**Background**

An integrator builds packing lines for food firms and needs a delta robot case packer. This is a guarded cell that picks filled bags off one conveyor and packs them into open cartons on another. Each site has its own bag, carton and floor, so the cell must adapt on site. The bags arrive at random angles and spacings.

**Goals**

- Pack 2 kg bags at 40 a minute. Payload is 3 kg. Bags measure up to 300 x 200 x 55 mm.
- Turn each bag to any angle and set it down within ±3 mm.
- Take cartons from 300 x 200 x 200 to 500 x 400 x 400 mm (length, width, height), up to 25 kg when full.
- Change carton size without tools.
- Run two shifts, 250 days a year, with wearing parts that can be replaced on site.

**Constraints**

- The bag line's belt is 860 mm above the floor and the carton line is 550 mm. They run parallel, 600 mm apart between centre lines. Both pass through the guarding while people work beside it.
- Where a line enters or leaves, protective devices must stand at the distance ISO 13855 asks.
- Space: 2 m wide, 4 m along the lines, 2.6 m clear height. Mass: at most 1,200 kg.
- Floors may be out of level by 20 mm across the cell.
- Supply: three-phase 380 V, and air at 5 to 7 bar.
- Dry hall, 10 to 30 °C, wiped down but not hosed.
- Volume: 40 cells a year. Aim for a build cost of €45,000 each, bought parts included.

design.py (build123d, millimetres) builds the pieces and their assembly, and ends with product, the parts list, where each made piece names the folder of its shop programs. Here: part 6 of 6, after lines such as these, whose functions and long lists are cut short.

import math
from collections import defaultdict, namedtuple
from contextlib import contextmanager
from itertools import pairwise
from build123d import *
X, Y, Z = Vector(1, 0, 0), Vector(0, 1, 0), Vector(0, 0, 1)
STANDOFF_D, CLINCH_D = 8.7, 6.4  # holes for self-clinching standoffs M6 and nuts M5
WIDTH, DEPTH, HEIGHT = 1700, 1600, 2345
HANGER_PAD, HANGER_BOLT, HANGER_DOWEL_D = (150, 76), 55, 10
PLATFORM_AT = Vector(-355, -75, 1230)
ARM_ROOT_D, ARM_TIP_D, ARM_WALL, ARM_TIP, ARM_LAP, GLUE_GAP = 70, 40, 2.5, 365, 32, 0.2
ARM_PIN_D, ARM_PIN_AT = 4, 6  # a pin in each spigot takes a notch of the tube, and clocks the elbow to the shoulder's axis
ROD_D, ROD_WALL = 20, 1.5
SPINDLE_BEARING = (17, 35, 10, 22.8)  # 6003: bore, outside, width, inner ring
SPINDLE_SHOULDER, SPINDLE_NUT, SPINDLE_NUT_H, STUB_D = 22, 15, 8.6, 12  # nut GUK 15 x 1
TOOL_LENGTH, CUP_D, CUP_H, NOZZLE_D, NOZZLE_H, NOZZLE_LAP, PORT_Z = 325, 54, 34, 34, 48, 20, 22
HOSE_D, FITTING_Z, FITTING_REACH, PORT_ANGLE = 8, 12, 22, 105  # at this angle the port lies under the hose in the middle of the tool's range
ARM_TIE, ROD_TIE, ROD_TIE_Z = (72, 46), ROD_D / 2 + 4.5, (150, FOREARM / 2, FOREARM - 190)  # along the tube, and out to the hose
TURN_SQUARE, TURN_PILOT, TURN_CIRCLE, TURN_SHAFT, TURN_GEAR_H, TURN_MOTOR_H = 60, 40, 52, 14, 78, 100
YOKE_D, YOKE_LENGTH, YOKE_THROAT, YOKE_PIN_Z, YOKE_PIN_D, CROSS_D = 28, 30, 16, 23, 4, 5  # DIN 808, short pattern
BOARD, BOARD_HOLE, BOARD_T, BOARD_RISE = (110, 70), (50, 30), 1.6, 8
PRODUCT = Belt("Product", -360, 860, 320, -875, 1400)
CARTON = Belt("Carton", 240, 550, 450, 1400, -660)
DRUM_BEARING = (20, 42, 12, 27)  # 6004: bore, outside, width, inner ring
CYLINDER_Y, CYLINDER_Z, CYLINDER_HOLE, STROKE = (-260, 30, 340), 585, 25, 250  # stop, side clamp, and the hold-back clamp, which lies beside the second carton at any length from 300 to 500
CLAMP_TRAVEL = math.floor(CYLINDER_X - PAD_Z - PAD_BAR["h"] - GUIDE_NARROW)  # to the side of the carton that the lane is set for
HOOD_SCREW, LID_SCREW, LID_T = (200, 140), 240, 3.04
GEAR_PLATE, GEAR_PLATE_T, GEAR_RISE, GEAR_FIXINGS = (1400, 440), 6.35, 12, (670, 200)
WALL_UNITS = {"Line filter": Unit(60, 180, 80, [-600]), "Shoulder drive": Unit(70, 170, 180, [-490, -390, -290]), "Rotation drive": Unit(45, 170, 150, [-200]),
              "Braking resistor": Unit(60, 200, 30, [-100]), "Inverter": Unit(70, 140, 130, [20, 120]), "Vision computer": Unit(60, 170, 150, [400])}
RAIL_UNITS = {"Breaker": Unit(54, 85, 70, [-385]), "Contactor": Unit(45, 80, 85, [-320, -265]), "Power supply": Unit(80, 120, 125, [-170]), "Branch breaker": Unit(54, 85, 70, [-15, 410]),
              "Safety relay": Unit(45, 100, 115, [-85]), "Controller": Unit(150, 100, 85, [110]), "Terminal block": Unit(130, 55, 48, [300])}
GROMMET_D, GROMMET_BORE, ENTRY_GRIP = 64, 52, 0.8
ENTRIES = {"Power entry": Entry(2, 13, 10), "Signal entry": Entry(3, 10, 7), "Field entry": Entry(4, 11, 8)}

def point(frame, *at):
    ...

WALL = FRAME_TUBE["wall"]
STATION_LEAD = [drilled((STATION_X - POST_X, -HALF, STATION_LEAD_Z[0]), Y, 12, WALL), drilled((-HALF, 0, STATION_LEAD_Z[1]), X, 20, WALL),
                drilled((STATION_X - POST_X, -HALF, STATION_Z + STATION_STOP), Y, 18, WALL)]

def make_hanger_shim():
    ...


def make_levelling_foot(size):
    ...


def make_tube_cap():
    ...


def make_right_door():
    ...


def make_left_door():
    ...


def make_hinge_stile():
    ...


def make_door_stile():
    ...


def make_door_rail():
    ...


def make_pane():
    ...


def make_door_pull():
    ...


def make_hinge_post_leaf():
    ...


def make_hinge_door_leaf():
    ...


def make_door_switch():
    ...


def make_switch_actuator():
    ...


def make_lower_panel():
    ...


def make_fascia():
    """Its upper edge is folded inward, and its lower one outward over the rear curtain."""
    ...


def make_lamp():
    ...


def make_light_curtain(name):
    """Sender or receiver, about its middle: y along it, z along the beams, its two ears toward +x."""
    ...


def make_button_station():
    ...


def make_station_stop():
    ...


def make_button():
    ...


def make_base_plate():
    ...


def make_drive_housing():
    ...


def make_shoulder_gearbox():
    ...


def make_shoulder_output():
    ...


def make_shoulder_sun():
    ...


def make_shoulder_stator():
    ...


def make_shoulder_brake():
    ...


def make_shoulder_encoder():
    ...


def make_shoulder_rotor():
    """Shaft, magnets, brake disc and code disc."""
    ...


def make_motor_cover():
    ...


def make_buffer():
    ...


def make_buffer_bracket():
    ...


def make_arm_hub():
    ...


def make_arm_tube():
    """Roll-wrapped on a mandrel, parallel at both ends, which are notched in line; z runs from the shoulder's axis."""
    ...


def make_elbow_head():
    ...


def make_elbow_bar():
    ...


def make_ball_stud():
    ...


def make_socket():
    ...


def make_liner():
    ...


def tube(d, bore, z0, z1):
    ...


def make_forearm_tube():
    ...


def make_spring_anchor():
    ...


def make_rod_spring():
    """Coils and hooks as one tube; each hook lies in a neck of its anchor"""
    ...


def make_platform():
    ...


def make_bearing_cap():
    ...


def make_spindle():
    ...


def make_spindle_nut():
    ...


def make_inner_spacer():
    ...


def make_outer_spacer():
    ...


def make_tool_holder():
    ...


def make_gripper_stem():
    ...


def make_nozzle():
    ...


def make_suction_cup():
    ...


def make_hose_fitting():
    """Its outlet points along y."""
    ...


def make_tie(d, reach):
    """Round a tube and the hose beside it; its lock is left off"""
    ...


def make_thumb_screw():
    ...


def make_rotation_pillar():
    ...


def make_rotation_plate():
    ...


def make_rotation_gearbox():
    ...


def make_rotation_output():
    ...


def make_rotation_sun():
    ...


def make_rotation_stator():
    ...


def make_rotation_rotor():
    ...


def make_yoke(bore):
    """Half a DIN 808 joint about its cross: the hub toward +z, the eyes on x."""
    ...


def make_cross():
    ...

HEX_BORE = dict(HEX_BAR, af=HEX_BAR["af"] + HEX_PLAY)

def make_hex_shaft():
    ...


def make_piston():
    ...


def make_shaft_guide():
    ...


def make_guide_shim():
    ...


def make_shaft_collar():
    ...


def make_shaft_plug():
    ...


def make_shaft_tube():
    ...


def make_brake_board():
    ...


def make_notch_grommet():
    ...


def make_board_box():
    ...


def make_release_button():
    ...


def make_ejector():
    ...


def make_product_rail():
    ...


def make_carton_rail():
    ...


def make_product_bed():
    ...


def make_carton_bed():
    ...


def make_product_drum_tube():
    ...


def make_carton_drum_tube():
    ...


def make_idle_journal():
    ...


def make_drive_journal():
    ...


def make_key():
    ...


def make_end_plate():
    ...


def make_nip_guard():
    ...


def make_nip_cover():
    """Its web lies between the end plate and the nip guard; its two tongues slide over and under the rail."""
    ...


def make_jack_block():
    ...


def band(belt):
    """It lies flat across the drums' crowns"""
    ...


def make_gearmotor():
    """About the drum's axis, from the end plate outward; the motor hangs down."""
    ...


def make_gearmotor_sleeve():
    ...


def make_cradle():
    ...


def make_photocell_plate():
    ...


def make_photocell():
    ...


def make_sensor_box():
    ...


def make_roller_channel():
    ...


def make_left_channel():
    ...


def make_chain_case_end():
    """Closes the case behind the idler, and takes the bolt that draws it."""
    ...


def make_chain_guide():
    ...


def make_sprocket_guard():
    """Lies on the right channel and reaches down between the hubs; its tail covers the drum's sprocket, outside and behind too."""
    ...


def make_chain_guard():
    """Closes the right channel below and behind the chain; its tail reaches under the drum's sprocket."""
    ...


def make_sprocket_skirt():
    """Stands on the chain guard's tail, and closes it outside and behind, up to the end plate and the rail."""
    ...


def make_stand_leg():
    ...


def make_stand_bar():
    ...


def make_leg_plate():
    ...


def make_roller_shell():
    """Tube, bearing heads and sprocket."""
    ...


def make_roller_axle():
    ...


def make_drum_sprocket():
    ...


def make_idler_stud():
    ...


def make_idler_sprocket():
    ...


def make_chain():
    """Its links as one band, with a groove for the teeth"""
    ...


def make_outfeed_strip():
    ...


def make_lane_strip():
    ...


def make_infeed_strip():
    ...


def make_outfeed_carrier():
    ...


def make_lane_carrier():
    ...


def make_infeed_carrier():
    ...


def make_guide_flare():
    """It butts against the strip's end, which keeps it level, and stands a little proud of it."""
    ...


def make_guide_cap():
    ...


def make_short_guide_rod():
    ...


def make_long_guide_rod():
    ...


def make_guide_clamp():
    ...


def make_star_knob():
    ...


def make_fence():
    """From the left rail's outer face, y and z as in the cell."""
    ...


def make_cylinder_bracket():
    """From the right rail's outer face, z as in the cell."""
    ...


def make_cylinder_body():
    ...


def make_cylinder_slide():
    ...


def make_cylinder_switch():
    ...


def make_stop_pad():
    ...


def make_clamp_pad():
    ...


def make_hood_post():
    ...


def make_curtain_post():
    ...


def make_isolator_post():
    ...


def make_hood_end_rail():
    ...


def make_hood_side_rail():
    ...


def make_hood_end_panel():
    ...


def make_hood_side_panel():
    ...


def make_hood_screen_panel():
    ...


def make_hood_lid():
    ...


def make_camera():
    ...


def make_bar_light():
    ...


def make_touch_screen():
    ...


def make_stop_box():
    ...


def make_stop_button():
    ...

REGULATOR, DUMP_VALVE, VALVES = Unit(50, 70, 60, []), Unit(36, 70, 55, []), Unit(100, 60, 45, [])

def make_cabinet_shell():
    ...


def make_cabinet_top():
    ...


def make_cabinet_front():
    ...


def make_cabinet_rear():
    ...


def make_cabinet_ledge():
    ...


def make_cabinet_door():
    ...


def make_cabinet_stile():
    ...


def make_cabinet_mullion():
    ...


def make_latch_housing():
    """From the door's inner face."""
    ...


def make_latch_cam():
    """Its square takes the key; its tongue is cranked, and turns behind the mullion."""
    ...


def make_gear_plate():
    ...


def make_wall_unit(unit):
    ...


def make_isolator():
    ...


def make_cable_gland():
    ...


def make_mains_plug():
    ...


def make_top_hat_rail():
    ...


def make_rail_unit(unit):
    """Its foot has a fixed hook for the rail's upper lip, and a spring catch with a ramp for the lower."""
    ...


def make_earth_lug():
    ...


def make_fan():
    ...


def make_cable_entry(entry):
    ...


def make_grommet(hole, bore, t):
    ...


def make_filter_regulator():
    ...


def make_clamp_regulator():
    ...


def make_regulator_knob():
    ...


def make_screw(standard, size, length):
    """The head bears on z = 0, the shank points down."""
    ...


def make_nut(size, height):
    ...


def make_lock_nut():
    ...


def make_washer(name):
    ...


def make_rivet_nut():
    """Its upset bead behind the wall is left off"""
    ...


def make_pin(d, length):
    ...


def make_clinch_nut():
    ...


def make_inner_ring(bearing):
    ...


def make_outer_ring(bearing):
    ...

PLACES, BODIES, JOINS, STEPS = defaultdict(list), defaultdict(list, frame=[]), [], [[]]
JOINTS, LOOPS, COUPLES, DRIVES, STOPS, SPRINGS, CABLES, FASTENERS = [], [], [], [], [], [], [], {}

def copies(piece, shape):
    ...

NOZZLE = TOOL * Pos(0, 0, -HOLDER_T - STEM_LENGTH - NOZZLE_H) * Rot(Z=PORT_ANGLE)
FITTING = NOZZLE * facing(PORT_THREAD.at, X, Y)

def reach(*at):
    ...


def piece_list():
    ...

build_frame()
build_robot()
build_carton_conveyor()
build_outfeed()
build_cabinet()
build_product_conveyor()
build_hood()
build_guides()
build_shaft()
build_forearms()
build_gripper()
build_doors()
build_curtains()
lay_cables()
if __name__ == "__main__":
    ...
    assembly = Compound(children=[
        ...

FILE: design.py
        *copies("Large foot", make_levelling_foot(20)),  # Large foot
        *copies("Small foot", make_levelling_foot(12)),  # Small foot
        *copies("Nut M20", make_nut(20, 18)),  # Nut M20
        *copies("Rivet nut", make_rivet_nut()),  # Rivet nut
        *copies("Earth lug", make_earth_lug()),  # Earth lug
        *copies("Base plate", make_base_plate()),  # Base plate
        *copies("Buffer", make_buffer()),  # Buffer
        *copies("Buffer bracket", make_buffer_bracket()),  # Buffer bracket
        *copies("Rotation pillar", make_rotation_pillar()),  # Rotation pillar
        *copies("Rotation plate", make_rotation_plate()),  # Rotation plate
        *copies("Rotation gearbox", make_rotation_gearbox()),  # Rotation gearbox
        *copies("Rotation output", make_rotation_output()),  # Rotation output
        *copies("Rotation sun", make_rotation_sun()),  # Rotation sun
        *copies("Rotation stator", make_rotation_stator()),  # Rotation stator
        *copies("Rotation rotor", make_rotation_rotor()),  # Rotation rotor
        *copies("Drive housing", make_drive_housing()),  # Drive housing
        *copies("Dowel 8x24", make_pin(8, 24)),  # Dowel 8x24
        *copies("Shoulder gearbox", make_shoulder_gearbox()),  # Shoulder gearbox
        *copies("Shoulder output", make_shoulder_output()),  # Shoulder output
        *copies("Shoulder sun", make_shoulder_sun()),  # Shoulder sun
        *copies("Shoulder stator", make_shoulder_stator()),  # Shoulder stator
        *copies("Shoulder brake", make_shoulder_brake()),  # Shoulder brake
        *copies("Shoulder encoder", make_shoulder_encoder()),  # Shoulder encoder
        *copies("Shoulder rotor", make_shoulder_rotor()),  # Shoulder rotor
        *copies("Dowel 6x16", make_pin(6, 16)),  # Dowel 6x16
        *copies("Arm hub", make_arm_hub()),  # Arm hub
        *copies("Dowel 4x8", make_pin(ARM_PIN_D, 8)),  # Dowel 4x8
        *copies("Dowel 4x20", make_pin(ARM_PIN_D, 20)),  # Dowel 4x20
        *copies("Arm tube", make_arm_tube()),  # Arm tube
        *copies("Elbow head", make_elbow_head()),  # Elbow head
        *copies("Elbow bar", make_elbow_bar()),  # Elbow bar
        *copies("Ball stud", make_ball_stud()),  # Ball stud
        *copies("Motor cover", make_motor_cover()),  # Motor cover
        *copies("Rubber washer", make_washer("Rubber washer")),  # Rubber washer
        *copies("Washer M5", make_washer("Washer M5")),  # Washer M5
        *copies("Lock nut", make_lock_nut()),  # Lock nut
        *copies("Board spacer", tube(6, 3.2, 0, BOARD_RISE)),  # Board spacer
        *copies("Brake board", make_brake_board()),  # Brake board
        *copies("Board box", make_board_box()),  # Board box
        *copies("Notch grommet", make_notch_grommet()),  # Notch grommet
        *copies("Release button", make_release_button()),  # Release button
        *copies("Button nut", make_nut(12, 3)),  # Button nut
        *copies("Ejector", make_ejector()),  # Ejector
        *copies("Dowel 10x30", make_pin(HANGER_DOWEL_D, 30)),  # Dowel 10x30
        *copies("Hanger shim", make_hanger_shim()),  # Hanger shim
        *copies("Wedge washer", make_washer("Wedge washer")),  # Wedge washer
        *copies("Tube cap", make_tube_cap()),  # Tube cap
        *copies("Carton bed", make_carton_bed()),  # Carton bed
        *copies("Carton rail", make_carton_rail()),  # Carton rail
        *copies("Carton drum tube", make_carton_drum_tube()),  # Carton drum tube
        *copies("Idle journal", make_idle_journal()),  # Idle journal
        *copies("Drive journal", make_drive_journal()),  # Drive journal
        *copies("Drum sprocket", make_drum_sprocket()),  # Drum sprocket
        *copies("Drum bearing inner ring", make_inner_ring(DRUM_BEARING)),  # Drum bearing inner ring
        *copies("Drum bearing outer ring", make_outer_ring(DRUM_BEARING)),  # Drum bearing outer ring
        *copies("End plate", make_end_plate()),  # End plate
        *copies("Nip guard", make_nip_guard()),  # Nip guard
        *copies("Nip cover", make_nip_cover()),  # Nip cover
        *copies("Washer M8", make_washer("Washer M8")),  # Washer M8
        *copies("Carton belt", band(CARTON)),  # Carton belt
        *copies("Jack block", make_jack_block()),  # Jack block
        *copies("Key", make_key()),  # Key
        *copies("Gearmotor", make_gearmotor()),  # Gearmotor
        *copies("Gearmotor sleeve", make_gearmotor_sleeve()),  # Gearmotor sleeve
        *copies("Shaft washer", make_washer("Shaft washer")),  # Shaft washer
        *copies("Fence", make_fence()),  # Fence
        *copies("Cylinder body", make_cylinder_body()),  # Cylinder body
        *copies("Cylinder slide", make_cylinder_slide()),  # Cylinder slide
        *copies("Cylinder bracket", make_cylinder_bracket()),  # Cylinder bracket
        *copies("Stop pad", make_stop_pad()),  # Stop pad
        *copies("Clamp pad", make_clamp_pad()),  # Clamp pad
        *copies("Cylinder switch", make_cylinder_switch()),  # Cylinder switch
        *copies("Sensor box", make_sensor_box()),  # Sensor box
        *copies("Roller channel", make_roller_channel()),  # Roller channel
        *copies("Left channel", make_left_channel()),  # Left channel
        *copies("Chain case end", make_chain_case_end()),  # Chain case end
        *copies("Chain guide", make_chain_guide()),  # Chain guide
        *copies("Idler stud", make_idler_stud()),  # Idler stud
        *copies("Idler sprocket", make_idler_sprocket()),  # Idler sprocket
        *copies("Guide clamp", make_guide_clamp()),  # Guide clamp
        *copies("Nut M8", make_nut(8, 6.8)),  # Nut M8
        *copies("Roller axle", make_roller_axle()),  # Roller axle
        *copies("Roller shell", make_roller_shell()),  # Roller shell
        *copies("Clinch nut", make_clinch_nut()),  # Clinch nut
        *copies("Stand leg", make_stand_leg()),  # Stand leg
        *copies("Stand bar", make_stand_bar()),  # Stand bar
        *copies("Leg plate", make_leg_plate()),  # Leg plate
        *copies("Nut M12", make_nut(12, 10.8)),  # Nut M12
        *copies("Chain", make_chain()),  # Chain
        *copies("Sprocket guard", make_sprocket_guard()),  # Sprocket guard
        *copies("Chain guard", make_chain_guard()),  # Chain guard
        *copies("Sprocket skirt", make_sprocket_skirt()),  # Sprocket skirt
        *copies("Cabinet shell", make_cabinet_shell()),  # Cabinet shell
        *copies("Cabinet top", make_cabinet_top()),  # Cabinet top
        *copies("Cabinet front", make_cabinet_front()),  # Cabinet front
        *copies("Cabinet rear", make_cabinet_rear()),  # Cabinet rear
        *copies("Cradle", make_cradle()),  # Cradle
        *copies("Standoff", tube(STANDOFF_D, 6, 0, GEAR_RISE)),  # Standoff
        *copies("Gear plate", make_gear_plate()),  # Gear plate
        *copies("Line filter", make_wall_unit(WALL_UNITS["Line filter"])),  # Line filter
        *copies("Shoulder drive", make_wall_unit(WALL_UNITS["Shoulder drive"])),  # Shoulder drive
        *copies("Rotation drive", make_wall_unit(WALL_UNITS["Rotation drive"])),  # Rotation drive
        *copies("Braking resistor", make_wall_unit(WALL_UNITS["Braking resistor"])),  # Braking resistor
        *copies("Inverter", make_wall_unit(WALL_UNITS["Inverter"])),  # Inverter
        *copies("Vision computer", make_wall_unit(WALL_UNITS["Vision computer"])),  # Vision computer
        *copies("Top hat rail", make_top_hat_rail()),  # Top hat rail
        *copies("Isolator", make_isolator()),  # Isolator
        *copies("Fan", make_fan()),  # Fan
        *copies("Filter regulator", make_filter_regulator()),  # Filter regulator
        *copies("Regulator knob", make_regulator_knob()),  # Regulator knob
        *copies("Valve island", make_wall_unit(VALVES)),  # Valve island
        *copies("Clamp regulator", make_clamp_regulator()),  # Clamp regulator
        *copies("Dump valve", make_wall_unit(DUMP_VALVE)),  # Dump valve
        *copies("Power entry", make_cable_entry(ENTRIES["Power entry"])),  # Power entry
        *copies("Signal entry", make_cable_entry(ENTRIES["Signal entry"])),  # Signal entry
        *copies("Field entry", make_cable_entry(ENTRIES["Field entry"])),  # Field entry
        *copies("Breaker", make_rail_unit(RAIL_UNITS["Breaker"])),  # Breaker
        *copies("Branch breaker", make_rail_unit(RAIL_UNITS["Branch breaker"])),  # Branch breaker
        *copies("Contactor", make_rail_unit(RAIL_UNITS["Contactor"])),  # Contactor
        *copies("Power supply", make_rail_unit(RAIL_UNITS["Power supply"])),  # Power supply
        *copies("Safety relay", make_rail_unit(RAIL_UNITS["Safety relay"])),  # Safety relay
        *copies("Controller", make_rail_unit(RAIL_UNITS["Controller"])),  # Controller
        *copies("Terminal block", make_rail_unit(RAIL_UNITS["Terminal block"])),  # Terminal block
        *copies("Cabinet ledge", make_cabinet_ledge()),  # Cabinet ledge
        *copies("Cabinet door", make_cabinet_door()),  # Cabinet door
        *copies("Latch housing", make_latch_housing()),  # Latch housing
        *copies("Latch cam", make_latch_cam()),  # Latch cam
        *copies("Cable gland", make_cable_gland()),  # Cable gland
        *copies("Cabinet stile", make_cabinet_stile()),  # Cabinet stile
        *copies("Cabinet mullion", make_cabinet_mullion()),  # Cabinet mullion
        *copies("Product bed", make_product_bed()),  # Product bed
        *copies("Product rail", make_product_rail()),  # Product rail
        *copies("Product drum tube", make_product_drum_tube()),  # Product drum tube
        *copies("Product belt", band(PRODUCT)),  # Product belt
        *copies("Photocell plate", make_photocell_plate()),  # Photocell plate
        *copies("Photocell", make_photocell()),  # Photocell
        *copies("Hood post", make_hood_post()),  # Hood post
        *copies("Curtain post", make_curtain_post()),  # Curtain post
        *copies("Isolator post", make_isolator_post()),  # Isolator post
        *copies("Hood end rail", make_hood_end_rail()),  # Hood end rail
        *copies("Hood side rail", make_hood_side_rail()),  # Hood side rail
        *copies("Hood screen panel", make_hood_screen_panel()),  # Hood screen panel
        *copies("Hood side panel", make_hood_side_panel()),  # Hood side panel
        *copies("Hood end panel", make_hood_end_panel()),  # Hood end panel
        *copies("Touch screen", make_touch_screen()),  # Touch screen
        *copies("Stop box", make_stop_box()),  # Stop box
        *copies("Stop button", make_stop_button()),  # Stop button
        *copies("Hood lid", make_hood_lid()),  # Hood lid
        *copies("Camera", make_camera()),  # Camera
        *copies("Bar light", make_bar_light()),  # Bar light
        *copies("Grommet", make_grommet(GROMMET_D, GROMMET_BORE, LID_T)),  # Grommet
        *copies("Short guide rod", make_short_guide_rod()),  # Short guide rod
        *copies("Outfeed carrier", make_outfeed_carrier()),  # Outfeed carrier
        *copies("Outfeed strip", make_outfeed_strip()),  # Outfeed strip
        *copies("Guide flare", make_guide_flare()),  # Guide flare
        *copies("Guide cap", make_guide_cap()),  # Guide cap
        *copies("Star knob", make_star_knob()),  # Star knob
        *copies("Long guide rod", make_long_guide_rod()),  # Long guide rod
        *copies("Infeed carrier", make_infeed_carrier()),  # Infeed carrier
        *copies("Infeed strip", make_infeed_strip()),  # Infeed strip
        *copies("Lane carrier", make_lane_carrier()),  # Lane carrier
        *copies("Lane strip", make_lane_strip()),  # Lane strip
        *copies("Hex shaft", make_hex_shaft()),  # Hex shaft
        *copies("Shaft guide", make_shaft_guide()),  # Shaft guide
        *copies("Guide shim", make_guide_shim()),  # Guide shim
        *copies("Piston", make_piston()),  # Piston
        *copies("Shaft tube", make_shaft_tube()),  # Shaft tube
        *copies("Shaft collar", make_shaft_collar()),  # Shaft collar
        *copies("Shaft plug", make_shaft_plug()),  # Shaft plug
        *copies("Gearbox yoke", make_yoke(dict(type="round", d=TURN_SHAFT))),  # Gearbox yoke
        *copies("Upper cross", make_cross()),  # Upper cross
        *copies("Hex yoke", make_yoke(HEX_BORE)),  # Hex yoke
        *copies("Spring pin", make_pin(YOKE_PIN_D, YOKE_D)),  # Spring pin
        *copies("Stub yoke", make_yoke(dict(type="round", d=STUB_D))),  # Stub yoke
        *copies("Lower cross", make_cross()),  # Lower cross
        *copies("Platform", make_platform()),  # Platform
        *copies("Spindle bearing inner ring", make_inner_ring(SPINDLE_BEARING)),  # Spindle bearing inner ring
        *copies("Spindle bearing outer ring", make_outer_ring(SPINDLE_BEARING)),  # Spindle bearing outer ring
        *copies("Outer spacer", make_outer_spacer()),  # Outer spacer
        *copies("Inner spacer", make_inner_spacer()),  # Inner spacer
        *copies("Bearing cap", make_bearing_cap()),  # Bearing cap
        *copies("Spindle", make_spindle()),  # Spindle
        *copies("Spindle nut", make_spindle_nut()),  # Spindle nut
        *copies("Dowel 5x12", make_pin(5, 12)),  # Dowel 5x12
        *copies("Forearm tube", make_forearm_tube()),  # Forearm tube
        *copies("Socket", make_socket()),  # Socket
        *copies("Liner", make_liner()),  # Liner
        *copies("Spring anchor", make_spring_anchor()),  # Spring anchor
        *copies("Rod spring", make_rod_spring()),  # Rod spring
        *copies("Tool holder", make_tool_holder()),  # Tool holder
        *copies("Gripper stem", make_gripper_stem()),  # Gripper stem
        *copies("Nozzle", make_nozzle()),  # Nozzle
        *copies("Suction cup", make_suction_cup()),  # Suction cup
        *copies("Hose fitting", make_hose_fitting()),  # Hose fitting
        *copies("Thumb screw", make_thumb_screw()),  # Thumb screw
        *copies("Arm tie", make_tie(ARM_ROOT_D, ARM_TIE[1])),  # Arm tie
        *copies("Hose tie", make_tie(ROD_D, ROD_TIE)),  # Hose tie
        *copies("Lamp", make_lamp()),  # Lamp
        *copies("Fascia", make_fascia()),  # Fascia
        *copies("Button station", make_button_station()),  # Button station
        *copies("Black button", make_button()),  # Black button
        *copies("Start button", make_button()),  # Start button
        *copies("Station stop", make_station_stop()),  # Station stop
        *copies("Post grommet", make_grommet(STATION_LEAD[1].d, 14, WALL)),  # Post grommet
        *copies("Door switch", make_door_switch()),  # Door switch
        *copies("Right door", make_right_door()),  # Right door
        *copies("Hinge stile", make_hinge_stile()),  # Hinge stile
        *copies("Door stile", make_door_stile()),  # Door stile
        *copies("Door rail", make_door_rail()),  # Door rail
        *copies("Door stud", make_pin(4, 12)),  # Door stud
        *copies("Pane", make_pane()),  # Pane
        *copies("Pane washer", make_washer("Pane washer")),  # Pane washer

        *copies("Switch actuator", make_switch_actuator()),  # Switch actuator
        *copies("Door pull", make_door_pull()),  # Door pull
        *copies("Nut M4", make_nut(4, 3.2)),  # Nut M4
        *copies("Hinge post leaf", make_hinge_post_leaf()),  # Hinge post leaf
        *copies("Hinge door leaf", make_hinge_door_leaf()),  # Hinge door leaf
        *copies("Left door", make_left_door()),  # Left door
        *copies("Lower panel", make_lower_panel()),  # Lower panel
        *copies("Front curtain", make_light_curtain("Front curtain")),  # Front curtain
        *copies("Rear curtain", make_light_curtain("Rear curtain")),  # Rear curtain
        *copies("Lane curtain", make_light_curtain("Lane curtain")),  # Lane curtain
        *copies("Mains plug", make_mains_plug()),  # Mains plug
        *copies("Countersunk screw M6x16", make_screw("ISO10642", 6, 16)),  # Countersunk screw M6x16
        *copies("Countersunk screw M6x20", make_screw("ISO10642", 6, 20)),  # Countersunk screw M6x20
        *copies("Countersunk screw M6x35", make_screw("ISO10642", 6, 35)),  # Countersunk screw M6x35
        *copies("Hex bolt M8x70", make_screw("ISO4017", 8, 70)),  # Hex bolt M8x70
        *copies("Hex bolt M8x90", make_screw("ISO4017", 8, 90)),  # Hex bolt M8x90
        *copies("Cap screw M3x16", make_screw("ISO4762", 3, 16)),  # Cap screw M3x16
        *copies("Cap screw M4x12", make_screw("ISO4762", 4, 12)),  # Cap screw M4x12
        *copies("Cap screw M5x8", make_screw("ISO4762", 5, 8)),  # Cap screw M5x8
        *copies("Cap screw M5x10", make_screw("ISO4762", 5, 10)),  # Cap screw M5x10
        *copies("Cap screw M5x12", make_screw("ISO4762", 5, 12)),  # Cap screw M5x12
        *copies("Cap screw M5x16", make_screw("ISO4762", 5, 16)),  # Cap screw M5x16
        *copies("Cap screw M5x20", make_screw("ISO4762", 5, 20)),  # Cap screw M5x20
        *copies("Cap screw M5x25", make_screw("ISO4762", 5, 25)),  # Cap screw M5x25
        *copies("Cap screw M5x30", make_screw("ISO4762", 5, 30)),  # Cap screw M5x30
        *copies("Cap screw M5x40", make_screw("ISO4762", 5, 40)),  # Cap screw M5x40
        *copies("Cap screw M6x16", make_screw("ISO4762", 6, 16)),  # Cap screw M6x16
        *copies("Cap screw M6x20", make_screw("ISO4762", 6, 20)),  # Cap screw M6x20
        *copies("Cap screw M6x35", make_screw("ISO4762", 6, 35)),  # Cap screw M6x35
        *copies("Cap screw M6x80", make_screw("ISO4762", 6, 80)),  # Cap screw M6x80
        *copies("Cap screw M8x16", make_screw("ISO4762", 8, 16)),  # Cap screw M8x16
        *copies("Cap screw M8x20", make_screw("ISO4762", 8, 20)),  # Cap screw M8x20
        *copies("Cap screw M8x25", make_screw("ISO4762", 8, 25)),  # Cap screw M8x25
        *copies("Cap screw M8x30", make_screw("ISO4762", 8, 30)),  # Cap screw M8x30
        *copies("Cap screw M8x35", make_screw("ISO4762", 8, 35)),  # Cap screw M8x35
        *copies("Cap screw M8x40", make_screw("ISO4762", 8, 40)),  # Cap screw M8x40
        *copies("Cap screw M8x60", make_screw("ISO4762", 8, 60)),  # Cap screw M8x60
        *copies("Cap screw M8x90", make_screw("ISO4762", 8, 90)),  # Cap screw M8x90
        *copies("Cap screw M10x40", make_screw("ISO4762", 10, 40)),  # Cap screw M10x40
        *copies("Cap screw M16x45", make_screw("ISO4762", 16, 45)),  # Cap screw M16x45
        *copies("Button screw M4x8", make_screw("ISO7380", 4, 8)),  # Button screw M4x8
        *copies("Button screw M5x6", make_screw("ISO7380", 5, 6)),  # Button screw M5x6
        *copies("Button screw M5x8", make_screw("ISO7380", 5, 8)),  # Button screw M5x8
        *copies("Button screw M5x10", make_screw("ISO7380", 5, 10)),  # Button screw M5x10
        *copies("Button screw M5x12", make_screw("ISO7380", 5, 12)),  # Button screw M5x12
        *copies("Button screw M5x16", make_screw("ISO7380", 5, 16)),  # Button screw M5x16
        *copies("Button screw M5x20", make_screw("ISO7380", 5, 20)),  # Button screw M5x20
        *copies("Button screw M8x16", make_screw("ISO7380", 8, 16)),  # Button screw M8x16
    ])

    product = {
        "name": "Delta robot case packer",
        "yearly": 40,
        "pieces": piece_list(),
        "bodies": BODIES,
        "joins": JOINS,
        # The controller keeps the platform within 1100 across, within 480 of the middle along the belts, and clear of the conveyors; it keeps the arms 3 degrees from their buffers and the shaft 8 from its ends, and trips on a collision's torque.
        # So the platform rises to 650 under the shoulders everywhere, which lifts a bag 55 thick 20 over its neighbours; within 300 across it rises to 605, and on the axis to 565: 30 to 70 over the rim of a carton 400 high.
        # It sinks to 940 under them everywhere, and to 1020 within 700 across. Upward the buffers come before the shaft's end.
        # The controller also caps the speed so that a measured stop, curtain and relay included, takes 0.09 s at most, and keeps accelerations and turns to what the cup holds at each bag's mass.
        # The round cup needs no zero of its own: the middle of its range is set with the thumb screw toward the front.
        # The doors swing by hand; when shut, each guard door is held by its switch's magnet
        "joints": JOINTS,
        "stops": STOPS,
        "loops": LOOPS,
        "couples": COUPLES,
        "springs": SPRINGS,
        "drives": DRIVES,
        "tools": [{"on": "Suction cup-1", "at": PLATFORM_AT - Z * TOOL_LENGTH, "payload_kg": 3}],
        # Rails: mains 3 x 380 V, 20 A, from the plug over 4G4, through isolator, breaker and line filter; both contactors pass it on to the three shoulder drives,
        # and through branch breaker 1 (6 A) to the rotation drive and the two inverters (4.5 A together). Branch breaker 2 feeds the power supply, ahead of the contactors.
        # The shoulder drives share their DC link and the braking resistor, whose thermal switch lies in the contactors' coil circuit.
        # Earth goes from the isolator to the terminals, and from there to a screw each on gear plate, cabinet, frame and base plate; each motor has its own earth core.
        # 24 V 20 A from the power supply, through fused terminals, 15.4 A in all: controller 0.8 A, safety relay and contactor coils 0.7 A, logic of the four servo drives 3.2 A and of the two inverters 0.6 A, vision computer 1.5 A, screen 0.6 A,
        # camera and lights 1.2 A, lamps 1.5 A, fan 0.3 A, valves, dump valve and ejector 0.5 A, brakes 2.4 A, door switches with their magnets 1 A, light curtains 0.6 A, end switches, belt encoder and station 0.5 A.
        # EtherCAT runs from the controller through the four servo drives to the two inverters; all six keep their logic supply when the contactors drop. The vision computer has an Ethernet port of its own.
        # Air 6 bar from the filter regulator to the ejector, and through the dump valve to the valve island; the side clamp and the hold-back clamp each get 1.2 bar from a regulator of their own.
        # Shoulder motors 1 to 3 (12 A peak): shoulder drives 1 to 3 (16 A peak), 4G1.5; their encoders: the same drives, 7 mm screened; their brakes (0.8 A): the brake board's outputs, 2 x 0.75,
        # switched over a 6 x 0.75 lead by each drive's brake output, or all together by the release key on the cabinet's front.
        # Rotation motor (4.2 A peak) and encoder: rotation drive (5 A peak), 4G0.75 and 7 mm screened. Belt motors (1.1 A): inverters 1 and 2, 4G1.
        # Controller inputs: belt encoder, vacuum switch, start. Outputs: valves and ejector.
        # Camera and bar lights: vision computer. Fan and lamps: terminals.
        # Safety relay inputs: three emergency stops (station, outfeed, hood), the door switches of each side in series, and the three light curtains; the reset button; the mirror contacts of both contactors in series.
        # On a trip it has the controller brake all axes at peak torque, and 0.1 s later drops both contactors, the drives' safe torque off and the dump valve. It re-arms only on reset, and only if both contactors have dropped.
        # The curtains blank the product belt with its bags, and let a carton pass by its outline.
        # The cabinet's wiring runs straight from terminal to terminal, without its trunking
        "cables": CABLES,
        "order": STEPS[0],
        "show": [
            {"move": {**reach(-360, 120, 1295), "product head drum": 300, "front stop": STROKE, "hold-back clamp": CLAMP_TRAVEL}, "seconds": 0.85},
            {"move": {**reach(-360, 60, 1240), "side clamp": CLAMP_TRAVEL}, "seconds": 0.5},
            {"move": reach(-345, 50, 1315), "seconds": 0.25},
            {"move": {**reach(-140, 0, 1360), "tool rotation": 60}, "seconds": 0.3},
            {"move": {**reach(0, 0, 1375), "tool rotation": 120}, "seconds": 0.2},
            {"move": {**reach(140, 0, 1360), "tool rotation": 180}, "seconds": 0.25},
            {"move": reach(150, 0, 945), "seconds": 0.6},
            {"move": reach(140, 0, 1335), "seconds": 0.6},
            {"move": {**reach(-110, 100, 1335), "tool rotation": 60}, "seconds": 0.35},
            {"move": {**reach(-350, 330, 1285), "tool rotation": -90, "front stop": 0, "side clamp": 0, "product head drum": 600}, "seconds": 0.85},
            {"move": {**reach(*PLATFORM_AT), "tool rotation": 0, "carton head drum": 500}, "seconds": 1.3},
        ],
        "spec": {"grams": 997000, "size": [None, None, HEIGHT], "volts": 380, "watts": 11500,
                 "flows": [{"of": "air", "bar": 0.8, "in": point(NOZZLE, 0, 0, 3 - CUP_H), "out": point(FITTING, 0, FITTING_REACH - 3, FITTING_Z), "bore": 4.5}]},
    }
